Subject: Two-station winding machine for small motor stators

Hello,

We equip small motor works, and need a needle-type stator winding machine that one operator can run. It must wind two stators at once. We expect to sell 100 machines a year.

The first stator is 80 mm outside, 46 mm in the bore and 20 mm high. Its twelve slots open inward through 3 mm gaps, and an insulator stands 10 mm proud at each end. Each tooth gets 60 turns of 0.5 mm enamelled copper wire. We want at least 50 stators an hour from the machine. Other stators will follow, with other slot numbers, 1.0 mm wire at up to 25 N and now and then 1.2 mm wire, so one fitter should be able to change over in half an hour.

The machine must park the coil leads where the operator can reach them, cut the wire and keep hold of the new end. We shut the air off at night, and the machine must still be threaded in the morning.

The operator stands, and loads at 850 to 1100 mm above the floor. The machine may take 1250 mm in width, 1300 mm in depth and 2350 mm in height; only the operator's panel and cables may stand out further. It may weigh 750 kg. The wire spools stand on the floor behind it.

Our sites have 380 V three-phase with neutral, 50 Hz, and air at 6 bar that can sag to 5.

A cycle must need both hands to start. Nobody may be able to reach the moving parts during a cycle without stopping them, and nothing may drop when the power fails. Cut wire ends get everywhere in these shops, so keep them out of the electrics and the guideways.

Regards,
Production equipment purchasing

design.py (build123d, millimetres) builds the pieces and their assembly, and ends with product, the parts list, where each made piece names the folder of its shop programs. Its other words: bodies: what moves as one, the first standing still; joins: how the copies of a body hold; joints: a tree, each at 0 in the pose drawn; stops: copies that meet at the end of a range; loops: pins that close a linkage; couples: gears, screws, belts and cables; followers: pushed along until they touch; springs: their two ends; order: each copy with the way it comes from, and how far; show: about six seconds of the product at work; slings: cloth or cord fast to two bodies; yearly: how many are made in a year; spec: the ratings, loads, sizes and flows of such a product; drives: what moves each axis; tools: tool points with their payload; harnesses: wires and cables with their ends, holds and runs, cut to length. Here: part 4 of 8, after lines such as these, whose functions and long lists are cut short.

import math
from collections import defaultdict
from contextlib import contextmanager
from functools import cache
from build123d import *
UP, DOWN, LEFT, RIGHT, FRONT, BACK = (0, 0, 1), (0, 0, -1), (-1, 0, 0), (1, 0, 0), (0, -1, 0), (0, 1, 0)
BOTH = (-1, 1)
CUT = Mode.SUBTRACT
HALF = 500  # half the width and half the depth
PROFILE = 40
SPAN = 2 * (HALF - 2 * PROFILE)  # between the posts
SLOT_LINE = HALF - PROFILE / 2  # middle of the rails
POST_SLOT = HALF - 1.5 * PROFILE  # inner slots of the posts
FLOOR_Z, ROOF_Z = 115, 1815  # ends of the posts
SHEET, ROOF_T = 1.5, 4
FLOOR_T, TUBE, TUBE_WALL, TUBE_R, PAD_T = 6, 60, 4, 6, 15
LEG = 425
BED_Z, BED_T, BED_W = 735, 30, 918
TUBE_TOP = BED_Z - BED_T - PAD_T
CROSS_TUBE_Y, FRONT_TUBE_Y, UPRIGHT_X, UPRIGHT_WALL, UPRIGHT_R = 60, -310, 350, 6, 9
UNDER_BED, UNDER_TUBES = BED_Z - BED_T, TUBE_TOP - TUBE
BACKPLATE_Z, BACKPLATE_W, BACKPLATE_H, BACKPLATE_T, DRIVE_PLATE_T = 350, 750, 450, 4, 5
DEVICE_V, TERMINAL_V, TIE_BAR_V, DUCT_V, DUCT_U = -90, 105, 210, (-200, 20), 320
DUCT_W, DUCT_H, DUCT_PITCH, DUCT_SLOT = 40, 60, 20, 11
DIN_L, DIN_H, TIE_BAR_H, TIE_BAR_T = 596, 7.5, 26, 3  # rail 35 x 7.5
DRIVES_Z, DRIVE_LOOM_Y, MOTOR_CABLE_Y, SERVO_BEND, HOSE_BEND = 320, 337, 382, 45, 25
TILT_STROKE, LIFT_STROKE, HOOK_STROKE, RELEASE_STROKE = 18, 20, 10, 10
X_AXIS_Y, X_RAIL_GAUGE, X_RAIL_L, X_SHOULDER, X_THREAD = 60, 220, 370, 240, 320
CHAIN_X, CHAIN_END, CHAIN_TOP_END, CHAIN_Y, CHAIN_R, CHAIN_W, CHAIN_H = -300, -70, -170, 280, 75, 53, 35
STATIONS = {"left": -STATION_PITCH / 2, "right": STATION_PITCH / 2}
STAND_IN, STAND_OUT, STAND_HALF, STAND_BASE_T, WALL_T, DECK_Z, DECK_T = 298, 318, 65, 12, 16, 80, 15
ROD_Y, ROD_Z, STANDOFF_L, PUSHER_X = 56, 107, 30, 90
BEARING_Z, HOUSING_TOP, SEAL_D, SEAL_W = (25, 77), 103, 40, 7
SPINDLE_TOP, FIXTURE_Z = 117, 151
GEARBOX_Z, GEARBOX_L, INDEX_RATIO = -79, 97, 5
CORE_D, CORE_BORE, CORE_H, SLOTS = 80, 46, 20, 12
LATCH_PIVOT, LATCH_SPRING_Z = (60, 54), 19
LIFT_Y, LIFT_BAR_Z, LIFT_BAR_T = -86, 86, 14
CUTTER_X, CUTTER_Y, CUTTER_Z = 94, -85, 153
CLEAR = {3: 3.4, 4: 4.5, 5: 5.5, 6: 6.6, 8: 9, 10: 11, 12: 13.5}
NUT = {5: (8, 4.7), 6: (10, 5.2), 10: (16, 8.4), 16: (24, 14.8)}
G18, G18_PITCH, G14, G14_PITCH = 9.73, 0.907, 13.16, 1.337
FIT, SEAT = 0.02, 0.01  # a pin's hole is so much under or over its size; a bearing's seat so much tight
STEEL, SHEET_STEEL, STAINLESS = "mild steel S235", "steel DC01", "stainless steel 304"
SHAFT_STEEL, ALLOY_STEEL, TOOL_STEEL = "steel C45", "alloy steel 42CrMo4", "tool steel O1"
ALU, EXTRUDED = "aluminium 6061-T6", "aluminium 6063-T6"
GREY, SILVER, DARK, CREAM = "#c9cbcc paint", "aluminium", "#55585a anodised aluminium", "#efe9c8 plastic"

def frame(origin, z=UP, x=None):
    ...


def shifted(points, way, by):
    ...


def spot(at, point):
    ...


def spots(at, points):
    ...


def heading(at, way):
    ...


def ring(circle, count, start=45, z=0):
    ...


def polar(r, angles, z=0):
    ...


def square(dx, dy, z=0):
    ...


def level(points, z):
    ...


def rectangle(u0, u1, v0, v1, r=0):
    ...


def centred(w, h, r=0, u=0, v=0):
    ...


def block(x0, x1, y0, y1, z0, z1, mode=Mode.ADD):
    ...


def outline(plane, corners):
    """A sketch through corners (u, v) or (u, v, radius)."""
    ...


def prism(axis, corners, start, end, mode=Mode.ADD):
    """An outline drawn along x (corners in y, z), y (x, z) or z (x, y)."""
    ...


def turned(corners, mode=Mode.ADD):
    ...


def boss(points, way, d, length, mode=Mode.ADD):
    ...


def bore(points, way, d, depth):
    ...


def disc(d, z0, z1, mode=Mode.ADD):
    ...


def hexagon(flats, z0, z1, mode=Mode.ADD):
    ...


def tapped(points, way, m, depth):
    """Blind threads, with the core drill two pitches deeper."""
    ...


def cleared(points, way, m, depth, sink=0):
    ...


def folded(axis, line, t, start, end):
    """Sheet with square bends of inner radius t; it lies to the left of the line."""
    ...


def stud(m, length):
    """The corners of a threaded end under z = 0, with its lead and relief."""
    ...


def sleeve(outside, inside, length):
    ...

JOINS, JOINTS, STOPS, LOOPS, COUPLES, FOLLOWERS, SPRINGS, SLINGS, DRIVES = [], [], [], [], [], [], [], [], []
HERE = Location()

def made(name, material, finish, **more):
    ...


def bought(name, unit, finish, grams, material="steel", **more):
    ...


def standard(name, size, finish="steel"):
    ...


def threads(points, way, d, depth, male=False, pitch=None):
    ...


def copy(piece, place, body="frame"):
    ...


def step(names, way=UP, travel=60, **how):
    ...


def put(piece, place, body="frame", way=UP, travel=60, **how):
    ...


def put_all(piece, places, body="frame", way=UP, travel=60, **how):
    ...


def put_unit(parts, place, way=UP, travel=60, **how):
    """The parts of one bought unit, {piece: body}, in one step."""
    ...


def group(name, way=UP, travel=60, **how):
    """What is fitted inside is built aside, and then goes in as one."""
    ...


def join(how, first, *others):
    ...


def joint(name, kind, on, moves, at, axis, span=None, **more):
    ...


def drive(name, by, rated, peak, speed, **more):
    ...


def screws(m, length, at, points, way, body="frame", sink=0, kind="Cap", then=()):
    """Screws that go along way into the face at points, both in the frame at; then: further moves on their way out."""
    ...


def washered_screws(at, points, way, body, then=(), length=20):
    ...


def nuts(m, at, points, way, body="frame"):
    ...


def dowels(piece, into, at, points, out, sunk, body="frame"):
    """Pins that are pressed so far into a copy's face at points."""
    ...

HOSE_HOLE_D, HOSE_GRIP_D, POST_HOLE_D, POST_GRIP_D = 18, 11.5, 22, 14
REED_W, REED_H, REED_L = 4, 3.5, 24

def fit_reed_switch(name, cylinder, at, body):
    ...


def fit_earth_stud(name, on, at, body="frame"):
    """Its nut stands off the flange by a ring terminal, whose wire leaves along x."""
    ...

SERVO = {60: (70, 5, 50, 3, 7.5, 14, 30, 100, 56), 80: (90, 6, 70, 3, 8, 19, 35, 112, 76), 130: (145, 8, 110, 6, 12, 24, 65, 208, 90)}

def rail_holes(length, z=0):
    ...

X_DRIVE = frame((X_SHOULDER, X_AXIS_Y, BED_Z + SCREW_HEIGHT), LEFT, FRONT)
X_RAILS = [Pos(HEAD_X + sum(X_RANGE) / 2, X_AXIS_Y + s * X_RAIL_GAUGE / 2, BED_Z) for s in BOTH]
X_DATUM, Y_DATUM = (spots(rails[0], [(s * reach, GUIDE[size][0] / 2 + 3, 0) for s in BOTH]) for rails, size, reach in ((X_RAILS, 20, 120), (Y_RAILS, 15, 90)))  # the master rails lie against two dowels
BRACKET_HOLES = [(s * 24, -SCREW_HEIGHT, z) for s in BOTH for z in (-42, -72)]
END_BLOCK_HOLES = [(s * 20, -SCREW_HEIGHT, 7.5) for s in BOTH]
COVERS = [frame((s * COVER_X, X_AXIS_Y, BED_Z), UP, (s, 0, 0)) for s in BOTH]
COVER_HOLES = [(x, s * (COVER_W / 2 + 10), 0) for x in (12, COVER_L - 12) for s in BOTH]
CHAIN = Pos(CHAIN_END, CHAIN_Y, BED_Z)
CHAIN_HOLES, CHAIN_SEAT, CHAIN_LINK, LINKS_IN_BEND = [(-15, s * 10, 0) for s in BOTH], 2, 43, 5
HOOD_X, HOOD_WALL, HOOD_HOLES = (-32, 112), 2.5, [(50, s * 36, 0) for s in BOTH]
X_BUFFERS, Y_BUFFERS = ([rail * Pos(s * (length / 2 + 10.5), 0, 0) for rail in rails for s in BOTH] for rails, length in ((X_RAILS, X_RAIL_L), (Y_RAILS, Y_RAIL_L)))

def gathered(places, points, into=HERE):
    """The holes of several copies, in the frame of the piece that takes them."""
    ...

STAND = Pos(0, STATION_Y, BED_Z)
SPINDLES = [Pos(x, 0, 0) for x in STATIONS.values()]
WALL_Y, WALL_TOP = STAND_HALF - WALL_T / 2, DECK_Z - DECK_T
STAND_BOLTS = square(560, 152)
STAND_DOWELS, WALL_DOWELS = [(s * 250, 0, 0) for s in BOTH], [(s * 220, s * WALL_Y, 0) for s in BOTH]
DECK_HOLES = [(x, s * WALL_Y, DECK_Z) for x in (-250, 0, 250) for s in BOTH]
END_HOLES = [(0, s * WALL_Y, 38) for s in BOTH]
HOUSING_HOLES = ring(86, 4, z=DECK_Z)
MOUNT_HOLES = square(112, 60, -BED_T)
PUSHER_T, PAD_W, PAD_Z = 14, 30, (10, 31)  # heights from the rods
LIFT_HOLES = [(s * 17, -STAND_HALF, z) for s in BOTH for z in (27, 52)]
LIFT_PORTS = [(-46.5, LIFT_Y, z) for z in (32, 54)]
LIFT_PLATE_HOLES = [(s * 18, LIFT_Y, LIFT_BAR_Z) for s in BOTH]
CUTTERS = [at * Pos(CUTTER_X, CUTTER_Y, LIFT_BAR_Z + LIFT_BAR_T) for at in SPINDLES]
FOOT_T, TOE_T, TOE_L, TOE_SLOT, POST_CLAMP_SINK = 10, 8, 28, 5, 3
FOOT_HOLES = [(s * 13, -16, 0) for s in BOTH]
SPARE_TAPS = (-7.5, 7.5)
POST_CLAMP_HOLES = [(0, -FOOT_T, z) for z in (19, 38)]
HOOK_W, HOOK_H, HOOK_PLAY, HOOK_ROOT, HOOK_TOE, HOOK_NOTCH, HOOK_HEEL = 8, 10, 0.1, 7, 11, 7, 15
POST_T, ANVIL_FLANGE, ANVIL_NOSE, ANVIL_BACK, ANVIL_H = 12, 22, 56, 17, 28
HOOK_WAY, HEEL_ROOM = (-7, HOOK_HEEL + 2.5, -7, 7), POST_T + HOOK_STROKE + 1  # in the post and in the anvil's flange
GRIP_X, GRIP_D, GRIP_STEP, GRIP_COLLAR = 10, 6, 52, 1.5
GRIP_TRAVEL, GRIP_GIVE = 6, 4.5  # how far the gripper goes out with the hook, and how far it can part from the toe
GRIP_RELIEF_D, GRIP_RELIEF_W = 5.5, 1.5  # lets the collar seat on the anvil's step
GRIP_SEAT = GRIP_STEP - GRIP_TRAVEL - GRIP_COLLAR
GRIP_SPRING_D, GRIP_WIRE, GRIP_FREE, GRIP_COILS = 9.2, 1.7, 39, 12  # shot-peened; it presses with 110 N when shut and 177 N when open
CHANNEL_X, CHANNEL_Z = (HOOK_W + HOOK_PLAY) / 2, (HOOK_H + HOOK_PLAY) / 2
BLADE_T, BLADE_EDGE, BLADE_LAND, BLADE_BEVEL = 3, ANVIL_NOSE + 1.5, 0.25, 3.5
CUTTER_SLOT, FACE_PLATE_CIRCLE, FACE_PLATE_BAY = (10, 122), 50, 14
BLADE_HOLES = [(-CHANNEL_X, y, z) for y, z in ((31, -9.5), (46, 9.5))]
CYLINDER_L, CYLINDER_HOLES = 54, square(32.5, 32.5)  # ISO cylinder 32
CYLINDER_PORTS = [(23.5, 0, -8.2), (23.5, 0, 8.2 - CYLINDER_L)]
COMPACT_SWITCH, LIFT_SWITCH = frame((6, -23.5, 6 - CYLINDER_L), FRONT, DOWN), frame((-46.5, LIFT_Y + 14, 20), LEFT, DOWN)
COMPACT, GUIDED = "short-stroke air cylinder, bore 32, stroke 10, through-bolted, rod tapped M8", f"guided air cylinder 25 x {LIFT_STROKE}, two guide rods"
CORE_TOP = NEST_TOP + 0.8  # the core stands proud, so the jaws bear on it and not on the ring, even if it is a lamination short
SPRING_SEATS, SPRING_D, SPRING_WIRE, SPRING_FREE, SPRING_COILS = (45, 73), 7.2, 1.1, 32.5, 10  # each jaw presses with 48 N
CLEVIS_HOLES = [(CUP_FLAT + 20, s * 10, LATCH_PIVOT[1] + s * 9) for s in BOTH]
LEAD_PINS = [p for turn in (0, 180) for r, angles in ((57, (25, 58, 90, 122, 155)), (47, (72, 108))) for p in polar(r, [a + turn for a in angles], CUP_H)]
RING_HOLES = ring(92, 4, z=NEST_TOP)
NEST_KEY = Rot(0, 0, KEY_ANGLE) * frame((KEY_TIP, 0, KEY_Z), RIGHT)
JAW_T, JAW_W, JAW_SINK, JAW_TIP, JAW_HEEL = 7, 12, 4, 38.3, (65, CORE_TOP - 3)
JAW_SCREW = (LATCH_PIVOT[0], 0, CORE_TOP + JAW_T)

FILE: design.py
@made("Release rod", "hardened shaft steel", "chrome", threads=threads([(0, 0, -12)], UP, 8, 9.5, True))
def make_release_rod():
    length = 2 * STAND_OUT + STANDOFF_L - 4
    with BuildPart() as part:
        turned([*stud(8, 12), (6, 0), (6, length - 1), (5, length), (0, length)])
    return part.part


@made("Pusher", ALU, SILVER)
def make_pusher():  # set fast on the rod at -y, sliding on the other
    with BuildPart() as part:
        block(-PUSHER_T / 2, PUSHER_T / 2, -STAND_HALF, STAND_HALF, -10, 12)
        block(-PUSHER_T / 2, PUSHER_T / 2, -PAD_W / 2 - 0.05, PAD_W / 2 + 0.05, PAD_Z[0], 12, CUT)
        bore([(-PUSHER_T / 2, -ROD_Y, 0)], RIGHT, 12 + FIT, PUSHER_T)
        bore([(-PUSHER_T / 2, ROD_Y, 0)], RIGHT, 12.2, PUSHER_T)
        bore([(0, -ROD_Y, 12)], DOWN, 5, 12)
        tapped([(0, 0, PAD_Z[0])], DOWN, 5, 12)
    return part.part


@made("Pusher pad", SHAFT_STEEL, "chrome")
def make_pusher_pad():  # meets the latch's tail
    with BuildPart() as part:
        prism("z", centred(PUSHER_T, PAD_W, 1.5), *PAD_Z)
        cleared([(0, 0, PAD_Z[1])], DOWN, 5, PAD_Z[1], 5.5)
    return part.part


# ======== Cutter lift, clamps and cutters
# A cutter's frame: the origin on the lift bar, under the post's front face. Anvil, hook and blade lie about the cylinder's axis.
# The gripper's spring stands on the hook's own heel, so the two travel as a shut clamp that needs no air and takes nothing from the cut:
# at 4.5 bar, less a tenth for friction, 280 N pull against 250 N for copper of 1.2. The clamp opens only when the cylinder pushes the hook on past the gripper's stop.

@bought("Lift cylinder", GUIDED, "#d4d3cd anodised aluminium", 620, "aluminium", threads=threads(LIFT_PORTS, RIGHT, G18, 6, pitch=G18_PITCH))
def make_lift_cylinder():
    face = LIFT_Y - 21
    with BuildPart() as part:
        block(-46.5, 46.5, face, -STAND_HALF, 12.5, 70)
        for x in (-7, 7, 27, 38):  # sensor grooves
            block(x - 1.5, x + 1.5, face, face + 3, 12.5, 70, CUT)
        with Locations(LIFT_SWITCH):
            Box(120, REED_W, 2 * REED_H, mode=CUT)
        bore([(-30, face, z) for z in (21, 57)], BACK, 9, 3)  # plugged ports
        cleared(shifted(LIFT_HOLES, FRONT, 42), BACK, 5, 42, 5.5)
        bore([(x, LIFT_Y, 70) for x in (-31, 0, 31)], DOWN, 14.05, 55)
        bore(LIFT_PORTS, RIGHT, G18, 6.5)
    return part.part

@bought("Lift cylinder plate", GUIDED, "#8a8478 paint", 430, threads=threads(LIFT_PLATE_HOLES, DOWN, 6, 10))
def make_lift_cylinder_plate():
    with BuildPart() as part:
        block(-45.5, 45.5, LIFT_Y - 19, LIFT_Y + 19, LIFT_BAR_Z - 10, LIFT_BAR_Z)
        boss([(x, LIFT_Y, 15) for x in (-31, 0, 31)], UP, 14, LIFT_BAR_Z - 20)
        bore(LIFT_PLATE_HOLES, DOWN, 6, 10)
    return part.part


@made("Lift bar", STEEL, "chrome")
def make_lift_bar():
    with BuildPart() as part:
        block(-205, 342, LIFT_Y - 21, LIFT_Y + 19, LIFT_BAR_Z, LIFT_BAR_Z + LIFT_BAR_T)
        cleared(shifted(gathered(SPINDLES, LIFT_PLATE_HOLES), UP, LIFT_BAR_T), DOWN, 6, LIFT_BAR_T, 6.5)
        bore(gathered(CUTTERS, FOOT_HOLES), DOWN, 5, LIFT_BAR_T)
        tapped([(at.position.X + dx, LIFT_Y - 21, LIFT_BAR_Z + LIFT_BAR_T / 2) for at in CUTTERS for dx in SPARE_TAPS], BACK, 4, 8)
    return part.part


@made("Cutter foot", STEEL, "chrome")
def make_cutter_foot():
    with BuildPart() as part:
        block(-22, 22, -FOOT_T, 0, 0, 50)
        block(-22, 22, -TOE_L, 0, 0, TOE_T)
        with BuildSketch():  # they set the cutter fore and aft
            with Locations(*shifted(FOOT_HOLES, FRONT, TOE_SLOT / 2)):
                SlotCenterToCenter(TOE_SLOT, CLEAR[5], 90)
        extrude(amount=TOE_T, mode=CUT)
        cleared(POST_CLAMP_HOLES, BACK, 6, FOOT_T, POST_CLAMP_SINK)
    return part.part


@made("Cutter post", STEEL, "dark steel")
def make_cutter_post():
    half = [(17.5, 2), (17.5, CUTTER_Z - 24, 3), (23.5, CUTTER_Z - 24), (23.5, CUTTER_Z + 23.5, 3)]
    with BuildPart() as part:
        prism("y", half + [(-c[0], *c[1:]) for c in half[::-1]], 0, POST_T)
        prism("y", rectangle(-3.3, 3.3, *CUTTER_SLOT, 3.2), 0, POST_T, CUT)  # sets the cutter's height
        prism("y", rectangle(*HOOK_WAY[:2], *[CUTTER_Z + z for z in HOOK_WAY[2:]], 4.5), 0, POST_T, CUT)  # lets the hook through, already tight on its rod
        cleared([(u, 0, CUTTER_Z + v) for u, v, _ in CYLINDER_HOLES], BACK, 5, POST_T)
    return part.part


@made("Anvil", ALLOY_STEEL, "bright steel")
def make_anvil():
    with BuildPart() as part:
        prism("y", centred(44, 44, 3), POST_T, ANVIL_FLANGE)
        prism("y", [(-CHANNEL_X, -ANVIL_H / 2), (ANVIL_BACK, -ANVIL_H / 2, 4), (ANVIL_BACK, ANVIL_H / 2, 4), (-CHANNEL_X, ANVIL_H / 2)], ANVIL_FLANGE, ANVIL_NOSE)
        block(-CHANNEL_X, CHANNEL_X, ANVIL_FLANGE, ANVIL_NOSE, -CHANNEL_Z, CHANNEL_Z, CUT)  # the hook's channel
        block(-22, 22, POST_T, HEEL_ROOM, *HOOK_WAY[2:], CUT)  # way of rod and heel; it goes over the hook from the side, and is centred by it
        bore([(GRIP_X, POST_T, 0)], BACK, GRIP_SPRING_D + 0.3, GRIP_STEP - POST_T)
        bore([(GRIP_X, GRIP_STEP, 0)], BACK, GRIP_D, ANVIL_NOSE - GRIP_STEP)
        bore([(u, POST_T, v) for u, v, _ in CYLINDER_HOLES], BACK, 5, ANVIL_FLANGE - POST_T)
        tapped(BLADE_HOLES, RIGHT, 3, 9)
    return part.part


@made("Wire gripper", ALLOY_STEEL, "bright steel")
def make_wire_gripper():  # stands out of the anvil, and holds the wire on the hook's toe before the blade cuts
    tail, nose, neck, relief = POST_T + GRIP_GIVE, (GRIP_D - HOOK_PLAY) / 2, GRIP_SEAT + GRIP_COLLAR, GRIP_RELIEF_D / 2
    with BuildPart() as part:
        turned([(0, tail), (relief, tail), (relief, GRIP_SEAT), (GRIP_SPRING_D / 2, GRIP_SEAT), (GRIP_SPRING_D / 2, neck),
                (relief, neck), (relief, neck + GRIP_RELIEF_W), (nose, neck + GRIP_RELIEF_W), (nose, ANVIL_NOSE), (0, ANVIL_NOSE)])
    return part.part


@made("Gripper spring", "spring steel", "steel")
def make_gripper_spring():
    return sleeve(GRIP_SPRING_D, GRIP_SPRING_D - 2 * GRIP_WIRE, GRIP_SEAT - POST_T)


@made("Wire hook", ALLOY_STEEL, "bright steel", threads=threads([(0, -5, 0)], BACK, 8, 9.5, True))
def make_wire_hook():  # its toe draws the wire past the blade, and its heel carries the gripper's spring
    x, z, tip = HOOK_W / 2, HOOK_H / 2, ANVIL_NOSE + 8
    with BuildPart() as part:
        prism("z", [(-x, HOOK_ROOT), (HOOK_HEEL, HOOK_ROOT), (HOOK_HEEL, POST_T), (x, POST_T), (x, ANVIL_NOSE), (HOOK_TOE, ANVIL_NOSE), (HOOK_TOE, tip, 2), (-x, tip, 2)], -z, z)
        block(-x, x, ANVIL_NOSE - HOOK_NOTCH, ANVIL_NOSE, -1, z, CUT)
        revolve(outline(Plane((0, HOOK_ROOT, 0), RIGHT, UP), [*stud(8, 12), (0, 0)]), Axis.Y)
    return part.part


@made("Cutter blade", TOOL_STEEL, "ground steel")
def make_cutter_blade():
    face, back = -CHANNEL_X, -CHANNEL_X - BLADE_T
    with BuildPart() as part:
        prism("z", [(face, ANVIL_FLANGE + 3), (face, BLADE_EDGE), (face - BLADE_LAND, BLADE_EDGE), (back, BLADE_EDGE - BLADE_BEVEL), (back, ANVIL_FLANGE + 3)], -ANVIL_H / 2, ANVIL_H / 2)
        cleared(BLADE_HOLES, LEFT, 3, BLADE_T)
    return part.part


def put_compact_cylinder(at, on, moves):
    return put_unit({"Compact cylinder": on, "Compact cylinder rod": moves}, at, heading(at, DOWN), 30)


def fasten_compact_cylinder(name, barrel, at, on, length):
    """Four long screws, two throttles whose hoses leave downward, and the switch that tells that the rod is in."""
    screws(5, length, at, level(CYLINDER_HOLES, -CYLINDER_L), UP, on, 5)
    put_all("Throttle elbow", [frame(p, heading(at, RIGHT), DOWN) for p in spots(at, CYLINDER_PORTS)], on, heading(at, RIGHT), 10)
    fit_reed_switch(name, barrel, at * COMPACT_SWITCH, on)


def fit_spindle(side, at):
    index, rotor = f"{side} index", f"{side} index rotor"
    with group(f"{side} spindle", UP, 150):
        housing = put("Spindle housing", at)
        put_unit({"Spindle bearing outer": "frame", "Spindle bearing inner": index}, at * Pos(0, 0, BEARING_Z[1]), UP, 20)
        join("press", put("Spindle seal", at * frame((0, 0, HOUSING_TOP), DOWN), travel=15), housing)
        spindle = put("Spindle", at, index, UP, 130)
        put("Bearing spacer", at * Pos(0, 0, BEARING_Z[0] + 16), index, DOWN, 110)
        put_unit({"Spindle bearing outer": "frame", "Spindle bearing inner": index}, at * frame((0, 0, BEARING_Z[0] + 16), DOWN), DOWN)
        put("Spindle lock nut", at * Pos(0, 0, BEARING_Z[0] - 12), index, DOWN)
        clutch = put("Spindle coupling", at * Pos(0, 0, GEARBOX_Z + 21), index, DOWN)
    screws(5, 25, at, shifted(HOUSING_HOLES, UP, 12), DOWN)
    with group(f"{side} index drive", path=[(0, 0, -100), (0, -330, 0)]):
        put("Gearbox mount", at)
        _, output, hub = put_unit({"Gearbox": "frame", "Gearbox shaft": index, "Gearbox hub": rotor}, at * Pos(0, 0, GEARBOX_Z), DOWN)
        for s in BOTH:
            screws(6, 20, at, polar(50, (s * 45, s * 135), GEARBOX_Z - 8), UP, then=[(0, s * 40, 0)])
        motor = put_unit({"Index servo": "frame", "Index servo shaft": rotor}, at * Pos(0, 0, GEARBOX_Z - GEARBOX_L), DOWN)
        screws(6, 20, at, ring(90, 4, z=GEARBOX_Z - GEARBOX_L - SERVO[80][4]), UP)
    screws(8, 25, at, shifted(MOUNT_HOLES, DOWN, 12), UP, then=[(0, 0, -80), (0, -330, 0)])
    put("Face plate", at, index)
    screws(6, 25, at, ring(FACE_PLATE_CIRCLE, 4, 0, SPINDLE_TOP + FACE_PLATE_BAY), DOWN, index)
    join("clamp", clutch, spindle, output)
    join("clamp", hub, motor[1])
    joint(index, "hinge", "frame", index, spot(at, (0, 0, DECK_Z)), UP)
    joint(rotor, "hinge", "frame", rotor, spot(at, (0, 0, GEARBOX_Z - GEARBOX_L)), UP)
    COUPLES.append({"follows": rotor, "drive": index, "ratio": INDEX_RATIO, "between": [hub, output], "unit": True})
    drive(index, motor, 11, 30, 3600)  # 2.39 N m through 5 to 1


def fit_fixture(side, at):
    index, halves, latches = f"{side} index", (at * Rot(0, 0, 180), at), {}
    with group(f"{side} fixture", UP, 40):
        put("Fixture cup", at, index)
        nest = put("Nest ring", at, index)
        screws(3, 16, at, RING_HOLES, DOWN, index, kind="Countersunk")
        join("press", nest, *put_all("Lead pin", [at * Pos(*p) for p in LEAD_PINS], index, UP, 15))
        join("press", nest, put("Nest key", at * NEST_KEY, index, heading(NEST_KEY, UP), 30))
        clevises = [put("Latch clevis", half, index, heading(half, RIGHT), 30) for half in halves]
        for half in halves:
            screws(4, 20, half, CLEVIS_HOLES, LEFT, index, 7.5)
    screws(5, 20, at, ring(56, 4, z=10), DOWN, index)
    step([copy("Stator core", at * Pos(0, 0, CORE_TOP - CORE_H), index), copy("Stator insulator", at * Pos(0, 0, CORE_TOP), index),
          copy("Stator insulator", at * frame((0, 0, CORE_TOP - CORE_H), DOWN, RIGHT), index)])
    for k, (half, clevis) in enumerate(zip(halves, clevises)):
        name, way_out, pivot = f"{side} latch {k + 1}", [heading(half, (30, 0, 0)), (0, 0, 150)], (LATCH_PIVOT[0], 0, LATCH_PIVOT[1])
        spring = put("Latch spring", half * frame((SPRING_SEATS[0], 0, LATCH_SPRING_Z), RIGHT), index, path=way_out)
        latches[name] = put("Latch", half, name, path=way_out)
        join("press", clevis, put("Latch pin", half * Pos(0, -15, 0) * frame(pivot, BACK), index, FRONT, 35))
        put("Latch jaw", half, name, UP, 30)
        screws(4, 10, half, [JAW_SCREW], DOWN, name, JAW_SINK)
        joint(name, "hinge", index, name, spot(half, pivot), heading(half, BACK), (0, 8))
        SPRINGS.append({"copy": spring, **{end: [body, spot(half, (x, 0, LATCH_SPRING_Z))] for end, body, x in zip(("from", "to"), (index, name), SPRING_SEATS)}})
    return latches


def fit_release():
    """Each cylinder shifts one rod, and with it the pushers on its own side of both fixtures."""
    ends = {"left": STAND, "right": STAND * Rot(0, 0, 180)}
    places = {side: [at * Pos(x - PUSHER_X, 0, ROD_Z) for x in STATIONS.values()] for side, at in ends.items()}
    pushers = {}
    for side in ends:
        put_all("Pusher", places[side], f"{side} release")
        pushers[side] = put_all("Pusher pad", places[side], f"{side} release", path=[heading(ends[side], (-20, 0, 0)), (0, 0, 30)])
        screws(5, 25, HERE, gathered(places[side], [(0, 0, PAD_Z[1])]), DOWN, f"{side} release", 5.5)
    for side, at in ends.items():
        name, nose = f"{side} release", at * frame((-STAND_OUT - STANDOFF_L, -ROD_Y, ROD_Z), RIGHT, BACK)
        put("Release rod", nose * Pos(0, 0, 7), name, heading(at, LEFT), 680)
        for pusher in places[side]:
            screws(5, 6, pusher, [(0, -ROD_Y, 12)], DOWN, name, kind="Set")
        put_all("Cylinder standoff", [nose * Pos(*p) for p in CYLINDER_HOLES], "frame", heading(at, LEFT), 20)
        cylinder = put_compact_cylinder(nose, "frame", name)
        fasten_compact_cylinder(name, cylinder[0], nose, "frame", 90)
        drive(name, cylinder, 480, 480, 100)  # bore 32 at 6 bar
        joint(name, "slide", "frame", name, spot(nose, (0, 0, 0)), heading(at, RIGHT), (0, RELEASE_STROKE))
    return dict(zip(STATIONS, zip(pushers["left"], pushers["right"][::-1])))


def fit_cutter(side, at):
    name, grip, axis = f"{side} hook", f"{side} gripper", at * Pos(0, 0, CUTTER_Z)
    put("Cutter foot", at, "cutter lift")
    washered_screws(at, level(FOOT_HOLES, TOE_T), DOWN, "cutter lift")
    put("Cutter post", at, "cutter lift", BACK)
    screws(6, 25, at, POST_CLAMP_HOLES, BACK, "cutter lift", POST_CLAMP_SINK)
    nuts(6, at, shifted(POST_CLAMP_HOLES, BACK, FOOT_T + POST_T), BACK, "cutter lift")
    nose = axis * frame((0, 0, 0), BACK, LEFT)
    with group(f"{side} hook cylinder", FRONT, 80):
        cylinder = put_compact_cylinder(nose, "cutter lift", name)
        hook = put("Wire hook", axis, name, BACK, 20)
    with group(f"{side} anvil", RIGHT, 50):
        anvil = put("Anvil", axis, "cutter lift")
        gripper = put("Wire gripper", axis * frame((GRIP_X, 0, 0), BACK), grip, FRONT, 50)
        spring = put("Gripper spring", axis * frame((GRIP_X, POST_T, 0), BACK), grip, FRONT, 35)
    put("Cutter blade", axis, "cutter lift", LEFT, 30)
    screws(3, 10, axis, shifted(BLADE_HOLES, LEFT, BLADE_T), RIGHT, "cutter lift")
    fasten_compact_cylinder(name, cylinder[0], nose, "cutter lift", 70)
    drive(name, cylinder, 415, 480, 100)  # bore 32 at 6 bar
    joint(name, "slide", "cutter lift", name, spot(axis, (0, 0, 0)), BACK, (0, HOOK_STROKE))
    joint(grip, "slide", name, grip, spot(axis, (GRIP_X, GRIP_STEP, 0)), BACK, (-GRIP_GIVE, 0))
    STOPS.extend({"joint": grip, "at": end, "between": [gripper, hook]} for end in (-GRIP_GIVE, 0))
    FOLLOWERS.append({"joint": grip, "between": [gripper, anvil], "toward": 1})
    SPRINGS.append({"copy": spring, "from": [name, spot(axis, (GRIP_X, POST_T, 0))], "to": [grip, spot(axis, (GRIP_X, GRIP_SEAT, 0))]})


def fit_cutters():
    for at in SPINDLES:
        lift = put_unit({"Lift cylinder": "frame", "Lift cylinder plate": "cutter lift"}, STAND * at, FRONT)
        screws(5, 50, STAND * at, shifted(LIFT_HOLES, FRONT, 42), BACK, sink=5.5)
        put_all("Throttle elbow", [STAND * at * frame(p, LEFT, FRONT) for p in LIFT_PORTS], "frame", LEFT, 10)
    fit_reed_switch("right lift", lift[0], STAND * SPINDLES[1] * LIFT_SWITCH, "frame")
    with group("cutters", FRONT, 80):
        put("Lift bar", STAND, "cutter lift")
        for side, at in zip(STATIONS, [STAND * c for c in CUTTERS]):
            fit_cutter(side, at)
    screws(6, 16, STAND, shifted(gathered(SPINDLES, LIFT_PLATE_HOLES), UP, LIFT_BAR_T), DOWN, "cutter lift", 6.5)
    drive("cutter lift", lift, 580, 580, 100)  # two bores of 25 at 6 bar lift together; the drive names one of them


def fit_stations():
    dowels("Dowel", "Bed-1", STAND, STAND_DOWELS, UP, 8)
    put("Stand base", STAND)
    screws(8, 20, STAND, level(STAND_BOLTS, STAND_BASE_T), DOWN, sink=8)
    for name, at in (("front", STAND), ("rear", STAND * Rot(0, 0, 180))):
        with group(f"{name} stand wall"):
            wall = put("Stand wall", at)
            for z, out in ((STAND_BASE_T, DOWN), (WALL_TOP, UP)):
                dowels("Dowel", wall, at, level(WALL_DOWELS[:1], z), out, 8)
    put("Deck", STAND)
    screws(6, 70, STAND, DECK_HOLES, DOWN, sink=6.5)
    for at in (STAND * Rot(0, 0, a) * Pos(-STAND_OUT, 0, 0) for a in (0, 180)):
        end = put("Stand end", at, way=heading(at, LEFT))
        screws(8, 25, at, END_HOLES, RIGHT, sink=8.5)
        join("press", end, *put_all("Rod bush", [at * frame((0, s * ROD_Y, ROD_Z), RIGHT) for s in BOTH], "frame", heading(at, LEFT), 25))
    for side, at in zip(STATIONS, SPINDLES):
        fit_spindle(side, STAND * at)
    latches = {side: fit_fixture(side, STAND * at * Pos(0, 0, FIXTURE_Z)) for side, at in zip(STATIONS, SPINDLES)}
    for side, pushers in fit_release().items():
        FOLLOWERS.extend({"joint": name, "between": [latch, pusher], "toward": -1} for (name, latch), pusher in zip(latches[side].items(), pushers))
    joint("cutter lift", "slide", "frame", "cutter lift", spot(STAND, (0, LIFT_Y, LIFT_BAR_Z)), UP, (0, LIFT_STROKE))
    fit_cutters()


# ======== Welded base and bed
# A side's frame is the product's, turned so that this side is the front.

SIDES = {"front": HERE, "right": Rot(0, 0, 90), "rear": Rot(0, 0, 180), "left": Rot(0, 0, 270)}
LEGS = square(2 * LEG, 2 * LEG)
PADS = LEGS + polar(LEG, (0, 90, 180))
POST_CORES = square(2 * POST_SLOT, 2 * SLOT_LINE) + square(2 * SLOT_LINE, 2 * POST_SLOT)
HOSE_HOLES = [(x + dx, -364, 0) for x in STATIONS.values() for dx in (-72, 88)] + [(s * 339, -265, 0) for s in BOTH]
SPARE_HOLE, POST_LOOM_HOLES = (0, -387, 0), [(s * 382, -POST_SLOT, 0) for s in BOTH]
JUNCTION_X, JUNCTION_L, JUNCTION_H = 375, 160, 20
JUNCTIONS = [frame((s * JUNCTION_X, -150, UNDER_BED), DOWN, BACK) for s in BOTH]  # where the posts' looms part from the base
JUNCTION_HOLES, JUNCTION_PORTS = [(s * 64, 0, 0) for s in BOTH], [(22 * k, 0, JUNCTION_H) for k in range(-2, 3)]
X_CABLE_HOLE, CHAIN_DROP_X = (372, 198, 0), 10
CHAIN_SLOT = centred(80, 44, 20, CHAIN_DROP_X - 15, CHAIN_Y)
APRONS, APRON_FOOT, APRON_H = [SIDES[side] * Pos(0, 0, BED_Z) for side in ("right", "rear", "left")], 16, 30
APRON_HOLES = [(x, PROFILE - HALF + 9.5, 0) for x in (-390, -130, 130, 390)]
MANIFOLD = Pos(0, FRONT_TUBE_Y, FLOOR_Z)
MANIFOLD_HOLES = [(s * 52, 22, 0) for s in BOTH]
BACKPLATE, DRIVE_PLATE = (frame((0, CROSS_TUBE_Y + s * (TUBE / 2 + t), BACKPLATE_Z), (0, s, 0), (-s, 0, 0)) for s, t in zip(BOTH, (BACKPLATE_T, DRIVE_PLATE_T)))
BACKPLATE_ROWS = (-180, 0, 180)
BACKPLATE_HOLES = [(s * UPRIGHT_X, v, 0) for s in BOTH for v in BACKPLATE_ROWS]
MAIN_EARTH_X, PANEL_EARTH_U, DOOR_EARTH_X = 280, 120, 300
HOSE_STAYS, HOSE_STAY_L = {"station": (10, FRONT_TUBE_Y + 15), "column": (-60, FRONT_TUBE_Y + 15)}, 320
VENT = 6  # lets the air out of a tube while it is welded shut


@made("Floor plate", STEEL, GREY)
def make_floor_plate():
    with BuildPart() as part:
        prism("z", centred(2 * HALF, 2 * HALF, PROFILE), 0, FLOOR_T)
        cleared(POST_CORES, UP, 8, FLOOR_T)
        bore(LEGS, UP, 18, FLOOR_T)
        bore(level(spots(MANIFOLD, MANIFOLD_HOLES), 0), UP, 5, FLOOR_T)
    return part.part


def square_tube(length, wall=TUBE_WALL, r=TUBE_R):
    prism("z", centred(TUBE, TUBE, r), 0, length)
    prism("z", centred(TUBE - 2 * wall, TUBE - 2 * wall, r - wall), 0, length, CUT)


@made("Base leg", STEEL, GREY)
def make_base_leg():
    with BuildPart() as part:
        square_tube(TUBE_TOP - FLOOR_Z)
    return part.part


@made("Base tube", STEEL, GREY)
def make_base_tube():
    with BuildPart() as part:
        square_tube(2 * LEG - TUBE)
        bore([(TUBE / 2, 0, TUBE)], LEFT, VENT, TUBE_WALL)
    return part.part


@made("Base upright", STEEL, GREY)
def make_base_upright():
    with BuildPart() as part:
        square_tube(TUBE_TOP - TUBE - FLOOR_Z, UPRIGHT_WALL, UPRIGHT_R)
        bore([(0, -TUBE / 2, BACKPLATE_Z - FLOOR_Z + v) for v in BACKPLATE_ROWS], BACK, 6, TUBE)
    return part.part


@made("Hose stay", STEEL, GREY)
def make_hose_stay():
    with BuildPart() as part:
        block(-10, 10, -2.5, 2.5, -HOSE_STAY_L, 0)
    return part.part


@made("Bed pad", STEEL, GREY)
def make_bed_pad():
    with BuildPart() as part:
        block(-20, 20, -20, 20, 0, PAD_T)
        disc(12, 0, PAD_T, CUT)
    return part.part


@made("Leg cap", STEEL, GREY)
def make_leg_cap():
    with BuildPart() as part:
        prism("z", centred(TUBE - 2, TUBE - 2, 5), 0, PAD_T)
        disc(12, 0, PAD_T, CUT)
    return part.part


@made("Foot boss", STEEL, GREY, threads=threads([(0, 0, 0)], UP, 16, 20))
def make_foot_boss():
    with BuildPart() as part:
        turned([(8, 0), (27, 0), (28, 1), (28, 20), (8, 20)])
    return part.part


FOOT = "steel machine foot 80 with stud M16 and bonded rubber sole, 800 kg"


@bought("Levelling foot", FOOT, "black paint", 520, threads=threads([(0, 0, 45)], UP, 16, 95, True))
def make_levelling_foot():
    with BuildPart() as part:
        turned([(0, 6), (40, 6), (40, 17, 3), (16, 36), (8, 36), (8, 140), (0, 140)])
        hexagon(22, 36, 45)
    return part.part


@bought("Foot pad", FOOT, "#7a3018 rubber", 40, "rubber")
def make_foot_pad():
    return sleeve(79, 0, 6)


@made("Bed", STEEL, "chrome")
def make_bed():
    top = Pos(0, 0, BED_Z)
    spindles = [STAND * at for at in SPINDLES]
    with BuildPart() as part:
        prism("z", centred(BED_W, BED_W, 3), -BED_T, 0)
        cleared(PADS, DOWN, 12, BED_T, 13)
        bore([*HOSE_HOLES, SPARE_HOLE], DOWN, HOSE_HOLE_D, BED_T)
        bore(POST_LOOM_HOLES, DOWN, POST_HOLE_D, BED_T)
        bore([X_CABLE_HOLE], DOWN, 60, BED_T)
        prism("z", CHAIN_SLOT, -BED_T, 0, CUT)
        bore(gathered(spindles, [(0, 0, 0)], top), DOWN, 64, BED_T)
        tapped(gathered(spindles, MOUNT_HOLES, top), UP, 8, 16)
        tapped(gathered(JUNCTIONS, JUNCTION_HOLES, top), UP, 4, 11)
        tapped(gathered([STAND], STAND_BOLTS, top), DOWN, 8, 19)
        tapped(gathered(X_RAILS, rail_holes(X_RAIL_L), top) + gathered([X_DRIVE], BRACKET_HOLES + shifted(END_BLOCK_HOLES, UP, X_THREAD), top)
               + gathered([CHAIN], CHAIN_HOLES, top), DOWN, 5, 14)
        tapped(gathered(COVERS, COVER_HOLES, top) + gathered([CHAIN], HOOD_HOLES, top) + gathered(APRONS, APRON_HOLES, top), DOWN, 4, 11)
        tapped(gathered(X_BUFFERS, [(0, 0, 0)], top), DOWN, 6, 12)
        bore(gathered([HERE], X_DATUM, top) + gathered([STAND], STAND_DOWELS, top), DOWN, 6 - FIT, BED_T)
        tapped([(s * 385, -30, 0) for s in BOTH], DOWN, 12, 22)  # for lifting eyes
    return part.part


@made("Bed apron", STAINLESS, "stainless steel")
def make_bed_apron():  # shuts the gap between bed and sill, so that no scrap of wire falls into the cabinet
    y = PROFILE - HALF
    with BuildPart() as part:
        folded("x", [(y, APRON_H), (y, 0), (y + APRON_FOOT, 0)], SHEET, -SPAN / 2 - 10, SPAN / 2 + 10)
        cleared(APRON_HOLES, UP, 4, SHEET)
    return part.part


def fit_base():
    floor = put("Floor plate", Pos(0, 0, FLOOR_Z - FLOOR_T))
    legs = put_all("Base leg", [at * Pos(-LEG, -LEG, FLOOR_Z) for at in SIDES.values()])
    join("weld", floor, *legs, *put_all("Foot boss", [Pos(x, y, FLOOR_Z - FLOOR_T - 20) for x, y, _ in LEGS], way=DOWN))

    def tube(at, y, z):
        return put("Base tube", at * frame((TUBE / 2 - LEG, y, z), RIGHT, BACK), travel=TUBE_TOP + TUBE - z)

    low = {side: tube(at, -LEG, FLOOR_Z + TUBE / 2) for side, at in SIDES.items()}
    high = {side: tube(at, -LEG, TUBE_TOP - TUBE / 2) for side, at in SIDES.items() if side != "front"}
    uprights = put_all("Base upright", [Pos(s * UPRIGHT_X, CROSS_TUBE_Y, FLOOR_Z) for s in BOTH], travel=600)
    cross, front = (tube(HERE, y, TUBE_TOP - TUBE / 2) for y in (CROSS_TUBE_Y, FRONT_TUBE_Y))
    caps = put_all("Leg cap", [at * Pos(-LEG, -LEG, TUBE_TOP) for at in SIDES.values()])
    for pad, under in zip(put_all("Bed pad", [Pos(x, y, TUBE_TOP) for x, y, _ in PADS[4:]]), high.values()):
        join("weld", pad, under)
    join("weld", floor, *low.values(), *uprights)
    join("weld", cross, high["left"], high["right"], *uprights)
    join("weld", front, high["left"], high["right"], *put_all("Hose stay", [Pos(x, y, UNDER_TUBES) for x, y in HOSE_STAYS.values()], way=FRONT))
    for k, side in enumerate(SIDES):
        join("weld", caps[k], legs[k])
        for tubes in (low, high):
            if side in tubes:
                join("weld", tubes[side], legs[k], legs[(k + 1) % 4])
    fit_earth_stud("base", cross, frame((MAIN_EARTH_X, CROSS_TUBE_Y - TUBE / 2, TUBE_TOP - TUBE / 2), FRONT, DOWN))
    for side in high:
        fit_earth_stud(f"base at {side} panel", low[side], SIDES[side] * frame((PANEL_EARTH_U, -LEG, FLOOR_Z + TUBE), UP, RIGHT))
    for s, side in zip(BOTH, STATIONS):
        fit_earth_stud(f"base at {side} door", low["front"], frame((s * (DOOR_EARTH_X - 60), -LEG, FLOOR_Z + TUBE), UP, (s, 0, 0)))
    for k, (x, y, _) in enumerate(LEGS):
        with group(f"foot {k + 1}", DOWN, 60):
            put_unit({"Levelling foot": "frame", "Foot pad": "frame"}, Pos(x, y, 0))
            standard("Nut M16", "ISO4032 M16", "zinc steel")
            put("Nut M16", Pos(x, y, FLOOR_Z - FLOOR_T - 20 - NUT[16][1]), travel=80)


# ======== Backplate, drive plate and valves
# A plate's frame: the origin in the middle of its face, y up. The backplate looks at the doors, the drive plate at the rear panel.

DRIVE_SIZES = {"Z drive": (110, 260, 200), "Index drive": (70, 168, 180), "Slide drive": (40, 168, 170)}
DRIVE_ROW = {"left index": ("Index drive", STATIONS["left"]), "Y": ("Slide drive", -55), "Z": ("Z drive", 45), "right index": ("Index drive", STATIONS["right"]), "X": ("Slide drive", 250)}
# across, up, width and height of each socket on a drive's front
DRIVE_SOCKETS = {"motor": (0, 55, 23, 12), "encoder": (0, 28, 31, 13), "feed": (0, -5, 38, 12), "safety": (0, -30, 18, 9), "bus in": (10, -55, 16, 15), "bus out": (-10, -55, 16, 15)}
POWER_PITCH, POWER_POLES = 10, {"feed": 6, "motor": 4}  # the 400 V drive has screw terminals for these and for its resistor
DIN_RAILS = [Pos(0, v, 0) for v in (DEVICE_V, TERMINAL_V)]
DIN_HOLES = [(u, 0, 0) for u in (-270, 0, 270)]
DUCT_HALF = {"Wiring duct": DUCT_U, "Side duct": (DUCT_V[1] - DUCT_V[0]) / 2}
DUCTS = {"Wiring duct": [frame((0, v, 0), UP, (s, 0, 0)) for s, v in zip(BOTH, DUCT_V)], "Side duct": [frame((s * DUCT_U, DEVICE_V, 0), UP, (0, -s, 0)) for s in BOTH]}
TIE_BAR_HOLES = [(s * 322, TIE_BAR_V - 11, 0) for s in BOTH]
END_CLAMPS = [Pos(s * (DIN_L / 2 - 3), DEVICE_V, DIN_H) for s in BOTH]
BUS_SOCKETS = [frame((u, 0, 70), UP, RIGHT) for u in (0, 50)]  # on the controller, for the drives and the touch panel
VALVES = "valve manifold G1/4 with four spring-centred 5/3 closed-centre solenoid valves G1/8 with hand overrides, 24 V DC 2.5 W, D-sub 9 socket and silencers"
VALVE_X = dict(zip(("tilt", "release", "lift", "hook"), (-31.5, -10.5, 10.5, 31.5)))
VALVE_PORTS = {name: [(x, s * 13, 52) for s in BOTH] for name, x in VALVE_X.items()}
MANIFOLD_INLET, MANIFOLD_SOCKET = frame((-60, 0, 12.5), LEFT), frame((-25, 55, 60), UP, RIGHT)
DUMP_L, DUMP_H = 50, 62
DUMP = MANIFOLD * frame(MANIFOLD_INLET.position, LEFT, UP)
DUMP_SOCKET = frame((DUMP_H + 8, 0, DUMP_L / 2), RIGHT)
SWITCH_PORT, PRESSURE_SWITCH_H = (-50, 0, 25), 48
RESISTOR, RESISTOR_L, RESISTOR_H = Pos(-DRIVE_ROW["Z"][1], 165, 0), 215, 30  # on the drive plate, over the Z drive
RESISTOR_HOLES = [(s * (RESISTOR_L / 2 - 7), 0, 0) for s in BOTH]
SHIELD_HOLES = [(s * 90, 51, 0) for s in BOTH]
BRANCH_RAIL, BRANCH_RAIL_L = Pos(-245, 150, 0), 100  # on the drive plate
BRANCH_RAIL_HOLES = [(s * 35, 0, 0) for s in BOTH]
RESISTOR_SOCKET = frame((0, DRIVE_SIZES["Z drive"][1] / 2 - 8, 80), BACK, RIGHT)  # on top of the Z drive

# Strips of terminals on the rail devices: upper (1) or lower (-1) side, middle across, height over the rail, pitch, the terminals' marks
STRIPS = {
    "Main breaker": [(1, 0, 15, 17.8, "1 3 5"), (-1, 0, 15, 17.8, "2 4 6")],
    "Control breaker": [(1, 0, 15, 17.8, "1"), (-1, 0, 15, 17.8, "2")],
    "Branch breaker": [(1, 0, 15, 17.8, "1 3 5"), (-1, 0, 15, 17.8, "2 4 6")],
    "Field breaker": [(1, 0, 28, 6, "IN 0V"), (-1, 0, 28, 6, "1 2 3")],
    "Contactor": [(1, 0, 15, 13, "1 3 5"), (-1, 0, 15, 13, "2 4 6"), (1, 0, 36, 13, "21"), (-1, 0, 36, 13, "A1 22 A2")],
    "Power supply": [(-1, 0, 15, 7.5, "L N PE"), (1, 0, 36, 7.5, "V1+ V1-"), (1, 0, 15, 7.5, "V2-")],
    "Safety relay": [(1, 0, 40, 5, "A1 13 S11 S21"), (1, 0, 28, 5, "S12 S22 S34 Y32"), (-1, 0, 40, 5, "A2 28 38 48"), (-1, 0, 28, 5, "14 27")],  # 13-14 opens at once, 27-28, 38, 48 after the delay
    "Two-hand relay": [(1, 0, 40, 5, "S11 S12 S13 S14"), (1, 0, 28, 5, "S21 S22 S23 S24"), (1, 0, 16, 5, "13 14 23 24"), (-1, 0, 40, 5, "A1 A2 Y32")],
    "Controller": [(1, -40, 36, 5, "X0 X1 X2 X3 X4"), (1, 0, 36, 5, "X5 X6 X7 X8 X9"), (-1, 40, 36, 5, "L+ M"), (-1, 0, 36, 5, "COM Y0 Y1 Y2 Y3 Y4"),
                   (-1, -40, 36, 5, "Y5 Y6 Y7 Y8"), (1, 40, 36, 5, "X10 X11 X12 X13")],
    "Controller extension": [(1, -13, 36, 5, "X0 X1 X2 X3 X4 X5 X6 X7"), (1, 22, 36, 5, "X8 X9 X10 X11"), (-1, 18, 36, 5, "L+ M"), (-1, -18, 36, 5, "Y0 Y1 Y2 Y3 Y4"),
                             (1, 22, 24, 5, "X12 X13 X14")],
    "Brake relay": [(1, 0, 28, 6, "11 14"), (-1, 0, 28, 6, "A1 A2")],
    "Terminal row": [(s, 0, 23, 5, "1 2 3 4 5 6 7 8") for s in BOTH],
    "Mains terminals": [(s, 0, 23, 5.2, "1 2 3 4 5 6") for s in BOTH],
    "Earth terminals": [(s, 0, 23, 5.2, "1 2 3 4 5") for s in BOTH],
    "Double terminal row": [(s, 0, 23, 5, "1 2 3 4 5 6 7 8 9 10 11 12 13 14 15 16") for s in BOTH],
}
DECKS, DECK_STEP = {"Double terminal row": 2}, 8  # the lower deck's terminals come first

# The circuit: each device's piece, its place along the rail, and the nets on its strips. "-" is a free terminal; PE/2 is a wire of its own in net PE.
HANDS = {side: " ".join(f"HAND_{side[0].upper()}{k}" for k in range(1, 5)) for side in STATIONS}  # a start button's making contact, then its breaking one
DEVICES = {
    "Q1": ("Main breaker", 260, "L1 L2 L3", "L1_Q1 L2_Q1 L3_Q1"),
    "Q2": ("Control breaker", 220, "L1_Q1", "LC"),
    "K1": ("Contactor", 180, "L1_Q1 L2_Q1 L3_Q1", "L1_K1 L2_K1 L3_K1", "RESET", "K1_COIL RESET_K1 0V"),
    "K2": ("Contactor", 120, "L1_K1 L2_K1 L3_K1", "L1_K2 L2_K2 L3_K2", "RESET_K2", "K2_COIL RESET_K1 0V"),
    "G1": ("Power supply", 60, "LC N PE/4", "+24V_G1 0V", "PE/5"),  # its second minus terminal earths the 24 V circuit
    "Q3": ("Field breaker", 24, "+24V_G1 0V", "+24V_RELAYS +24V_PLC +24V"),
    "stop relay": ("Safety relay", 3, "+24V_PLC +24V_RELAYS STOP_A0 STOP_B0", "STOP_A5 STOP_B5 RESET_K2 STOP_OK", "0V K1_FEED K2_COIL LATE_24V", "SAFE_24V +24V_RELAYS"),
    "hand relay": ("Two-hand relay", -20, *HANDS.values(), "+24V_PLC START SAFE_24V REARM", "+24V_PLC 0V -"),
    "curtain relay": ("Safety relay", -43, "+24V_PLC SAFE_24V - -", "OSSD1 OSSD2 REARM CURTAIN_OK", "0V STO1 STO2 BRAKE_24V", "MOVE_24V LATE_24V"),
    "PLC": ("Controller", -120, "- PAUSE RESUME START BREAK_L", "Z_TOP Z_HOME BREAK_R STOP_OK CURTAIN_OK", "+24V_PLC 0V", "MOVE_24V TILT RELEASE LIFT HOOK BRAKE_COIL",
            "LEVEL LATCH LOWER SHEAR", "BACK_L BACK_R SHUT_L SHUT_R"),
    "extension": ("Controller extension", -220, "RUN JOG_UP JOG_DOWN AUTO HOME INDEX CLAMP HALT", "RESET CUT STEP AIR_OK", "+24V_PLC 0V", "RED AMBER GREEN BUZZER REARM", "DOWN_R LEVEL_L LEVEL_R"),
    "K3": ("Brake relay", -280, "BRAKE_24V BRAKE", "BRAKE_COIL 0V"),
}
# On the drive plate: the breaker of the four 230 V drives, and an earth terminal for each drive, which also earths the plate.
BRANCHES = {
    "Q4": ("Branch breaker", 20, "L1_K2 L2_K2 L3_K2", "L1_Q4 L2_Q4 L3_Q4"),
    "drive earths": ("Earth terminals", -27, " ".join(f"PE/drive{k}" for k in range(len(DRIVE_ROW))), "- - PE/2 - -"),
}
COILS = "TILT RELEASE LIFT HOOK LEVEL LATCH LOWER SHEAR"
# The terminals that the looms from outside come to; both sides carry the same nets.
TERMINALS = {
    "earth": ("Earth terminals", MAIN_EARTH_X, "PE/4 PE/2 PE PE/3 PE/5"),
    "mains": ("Mains terminals", 240, "L1 L2 - L3 N PE"),
    "feed": ("Mains terminals", 200, "L1_K2 L2_K2 L3_K2 LC N PE/2"),
    "pendant 1": ("Terminal row", 160, "- - PE/3 +24V/panel - 0V - -"),
    "pendant 2": ("Terminal row", 120, "RUN JOG_UP JOG_DOWN AUTO HOME INDEX CLAMP HALT"),
    "pendant 3": ("Terminal row", 80, "+24V RESET CUT STEP STOP_A0 STOP_A1 STOP_B0 STOP_B1"),
    "right post 1": ("Terminal row", 40, "+24V 0V OSSD1 OSSD2 RED AMBER GREEN BUZZER"),
    "right post 2": ("Terminal row", 0, "BREAK_R STOP_A3 STOP_B3 STOP_A4 STOP_B4 STOP_A5 STOP_B5 +24V"),
    "valves": ("Double terminal row", -40, f"{COILS} AIR_OK MOVE_24V - - 0V/dump 0V/switch 0V +24V"),
    "column": ("Double terminal row", -80, "BRAKE - - - LEVEL_L LEVEL_R Z_TOP Z_HOME 0V/brake - - 0V +24V/LEVEL_L +24V/LEVEL_R +24V -"),
    "drives": ("Terminal row", -120, "0V +24V - STO1 STO2 MOVE_24V K1_FEED K1_COIL"),
    "switches": ("Double terminal row", -160, "- BACK_L BACK_R SHUT_L SHUT_R DOWN_R - - - +24V/BACK_L +24V/BACK_R +24V/SHUT_L +24V/SHUT_R +24V/DOWN_R - -"),
    "ledge": ("Double terminal row", -200, " ".join([*HANDS.values(), "+24V - - PAUSE RESUME - - -"])),
    "left post 1": ("Terminal row", -240, "- - - +24V 0V - - -"),
    "left post 2": ("Terminal row", -280, "STOP_A1 STOP_B1 STOP_A2 STOP_B2 STOP_A3 STOP_B3 BREAK_L +24V"),
}
BRIDGES = {"+24V": ("Red bridge", -4), "0V": ("Blue bridge", 4)}  # each joins all terminals of its net in the rows, from one of their two shafts
BRIDGE_PIN, BRIDGE_FEED = (3, 1, 10), "right post 1"  # the wires from Q3 and G1 come to this row
# Strips between which the signals go in cables of up to four cores
SYSTEM_CABLES = [("PLC 1", "ledge"), ("PLC 2", "column"), ("PLC 4", "valves"), ("extension 1", "pendant 2"), ("extension 2", "pendant 3"), ("extension 4", "right post 1"),
                 ("stop relay 1", "pendant 3"), ("pendant 3", "left post 2"), ("left post 2", "right post 2"), ("right post 2", "stop relay 2"),
                 ("right post 1", "curtain relay 2"), ("curtain relay 3", "drives"), ("PLC 5", "valves"), ("PLC 6", "switches"), ("extension 5", "column"),
                 ("hand relay 1", "ledge"), ("hand relay 2", "ledge")]
FITTED = {}  # the copy and the place of each unit that a loom comes to


def fitted(name, piece, place, body="frame", way=UP, travel=60):
    FITTED[name] = (put(piece, place, body, way, travel), place)
    return FITTED[name][0]


def drive_place(axis):
    return Pos(-DRIVE_ROW[axis][1], DRIVES_Z - BACKPLATE_Z, 0)


def drive_holes(axis):
    return spots(drive_place(axis), [(0, s * (DRIVE_SIZES[DRIVE_ROW[axis][0]][1] / 2 - 6), 0) for s in BOTH])


def duct_holes(piece):
    half = DUCT_HALF[piece] - DUCT_W
    return [(k * half, 0, 0) for k in ((-1, 0, 1) if half > 150 else BOTH)]


def mounting_plate(t):
    prism("z", centred(BACKPLATE_W, BACKPLATE_H, 3), -t, 0)
    cleared(BACKPLATE_HOLES, DOWN, 6, t)


@made("Backplate", STEEL, "zinc steel")
def make_backplate():
    with BuildPart() as part:
        mounting_plate(BACKPLATE_T)
        bore(gathered(DIN_RAILS, DIN_HOLES) + TIE_BAR_HOLES, DOWN, 4, BACKPLATE_T)
        for piece, places in DUCTS.items():
            bore(gathered(places, duct_holes(piece)), DOWN, 4, BACKPLATE_T)
    return part.part


@made("Drive plate", STEEL, "zinc steel")
def make_drive_plate():
    with BuildPart() as part:
        mounting_plate(DRIVE_PLATE_T)
        for axis in DRIVE_ROW:
            bore(drive_holes(axis), DOWN, 5, DRIVE_PLATE_T)
        bore(spots(RESISTOR, RESISTOR_HOLES), DOWN, 5, DRIVE_PLATE_T)
        bore(spots(RESISTOR, SHIELD_HOLES) + spots(BRANCH_RAIL, BRANCH_RAIL_HOLES), DOWN, 4, DRIVE_PLATE_T)
    return part.part


@made("Heat shield", "galvanised steel DX51D", "zinc steel")
def make_heat_shield():  # between the braking resistor and the looms over it
    with BuildPart() as part:
        folded("x", [(41, 55), (41, 0), (58, 0)], SHEET, -RESISTOR_L / 2, RESISTOR_L / 2)
        cleared(SHIELD_HOLES, UP, 4, SHEET)
    return part.part


@made("Tie bar", "galvanised steel DX51D", "zinc steel")
def make_tie_bar():  # takes the pull of the looms off the terminals
    half = [(330, TIE_BAR_T), (305, TIE_BAR_T), (305, TIE_BAR_H)]
    with BuildPart() as part:
        folded("y", half + [(-u, w) for u, w in half[::-1]], TIE_BAR_T, TIE_BAR_V - 18, TIE_BAR_V - 4)
        with BuildSketch(Plane.XY.offset(TIE_BAR_H)):  # a tongue with a hammer head for each tie
            for v, width, length in ((0, 8, 8), (6, 14, 4)):
                with Locations((0, TIE_BAR_V + v)), GridLocations(DUCT_PITCH, 1, 29, 1):
                    Rectangle(width, length)
        extrude(amount=-TIE_BAR_T)
        cleared(TIE_BAR_HOLES, UP, 4, TIE_BAR_T)
    return part.part


def servo_drive(piece):
    w, h, d = DRIVE_SIZES[piece]
    with BuildPart() as part:
        block(-w / 2, w / 2, -h / 2, h / 2, 0, 4)
        block(-w / 2, w / 2, 12 - h / 2, h / 2 - 12, 4, d - 4)
        with Locations((0, 0, 30)):  # cooling fins
            with GridLocations(10, 1, int(w / 10) - 1, 1):
                Box(5, h - 24, 40, mode=CUT)
        for socket, (u, v, across, high) in DRIVE_SOCKETS.items():
            screwed = piece == "Z drive" and socket in POWER_POLES
            prism("z", centred(POWER_POLES[socket] * POWER_PITCH + 2 if screwed else across, high, 1, u, v), d - 4, d)
        if piece == "Z drive":
            with Locations(RESISTOR_SOCKET * Pos(0, 0, -2)):
                Box(2 * POWER_PITCH + 2, 12, 4)
        cleared([(0, s * (h / 2 - 6), 0) for s in BOTH], UP, 5, 4)
    return part.part


@bought("Z drive", "servo drive 3 kW, 400 V, 11.9 A, with mains filter, quick-stop and STO inputs, 630 V screw terminals, 110 x 260 x 200", "dark grey plastic", 4500, "PC-ABS and aluminium")
def make_z_drive():
    return servo_drive("Z drive")


@bought("Index drive", "servo drive 0.75 kW, 230 V, 5.5 A, with mains filter, quick-stop and STO inputs, 70 x 168 x 180", "dark grey plastic", 1600, "PC-ABS and aluminium")
def make_index_drive():
    return servo_drive("Index drive")


@bought("Slide drive", "servo drive 0.4 kW, 230 V, 2.8 A, with mains filter, quick-stop and STO inputs, 40 x 168 x 170", "dark grey plastic", 1000, "PC-ABS and aluminium")
def make_slide_drive():
    return servo_drive("Slide drive")


@bought("Braking resistor", f"braking resistor 50 ohm, 300 W, in an aluminium case {RESISTOR_L} x 60 x {RESISTOR_H}, with leads and a thermal switch that opens at 150 C", SILVER, 640, "aluminium")
def make_braking_resistor():
    with BuildPart() as part:
        prism("z", centred(RESISTOR_L, 50, 3), 0, 2)
        block(15 - RESISTOR_L / 2, RESISTOR_L / 2 - 15, -30, 30, 0, RESISTOR_H)
        with Locations((0, 0, RESISTOR_H)), GridLocations(1, 7, 1, 8):  # cooling ribs
            Box(RESISTOR_L, 3.5, 4, mode=CUT)
        cleared(RESISTOR_HOLES, UP, 5, 2)
    return part.part


def din_rail(length, holes):
    half = [(13.5, 0), (13.5, DIN_H - 1), (17.5, DIN_H - 1), (17.5, DIN_H), (12.5, DIN_H), (12.5, 1)]
    with BuildPart() as part:
        prism("x", half + [(-y, z) for y, z in half[::-1]], -length / 2, length / 2)
        cleared(holes, UP, 4, 1)
    return part.part


@bought("Mounting rail", f"DIN rail 35 x 7.5, {DIN_L} long", "zinc steel", 200)
def make_mounting_rail():
    return din_rail(DIN_L, DIN_HOLES)
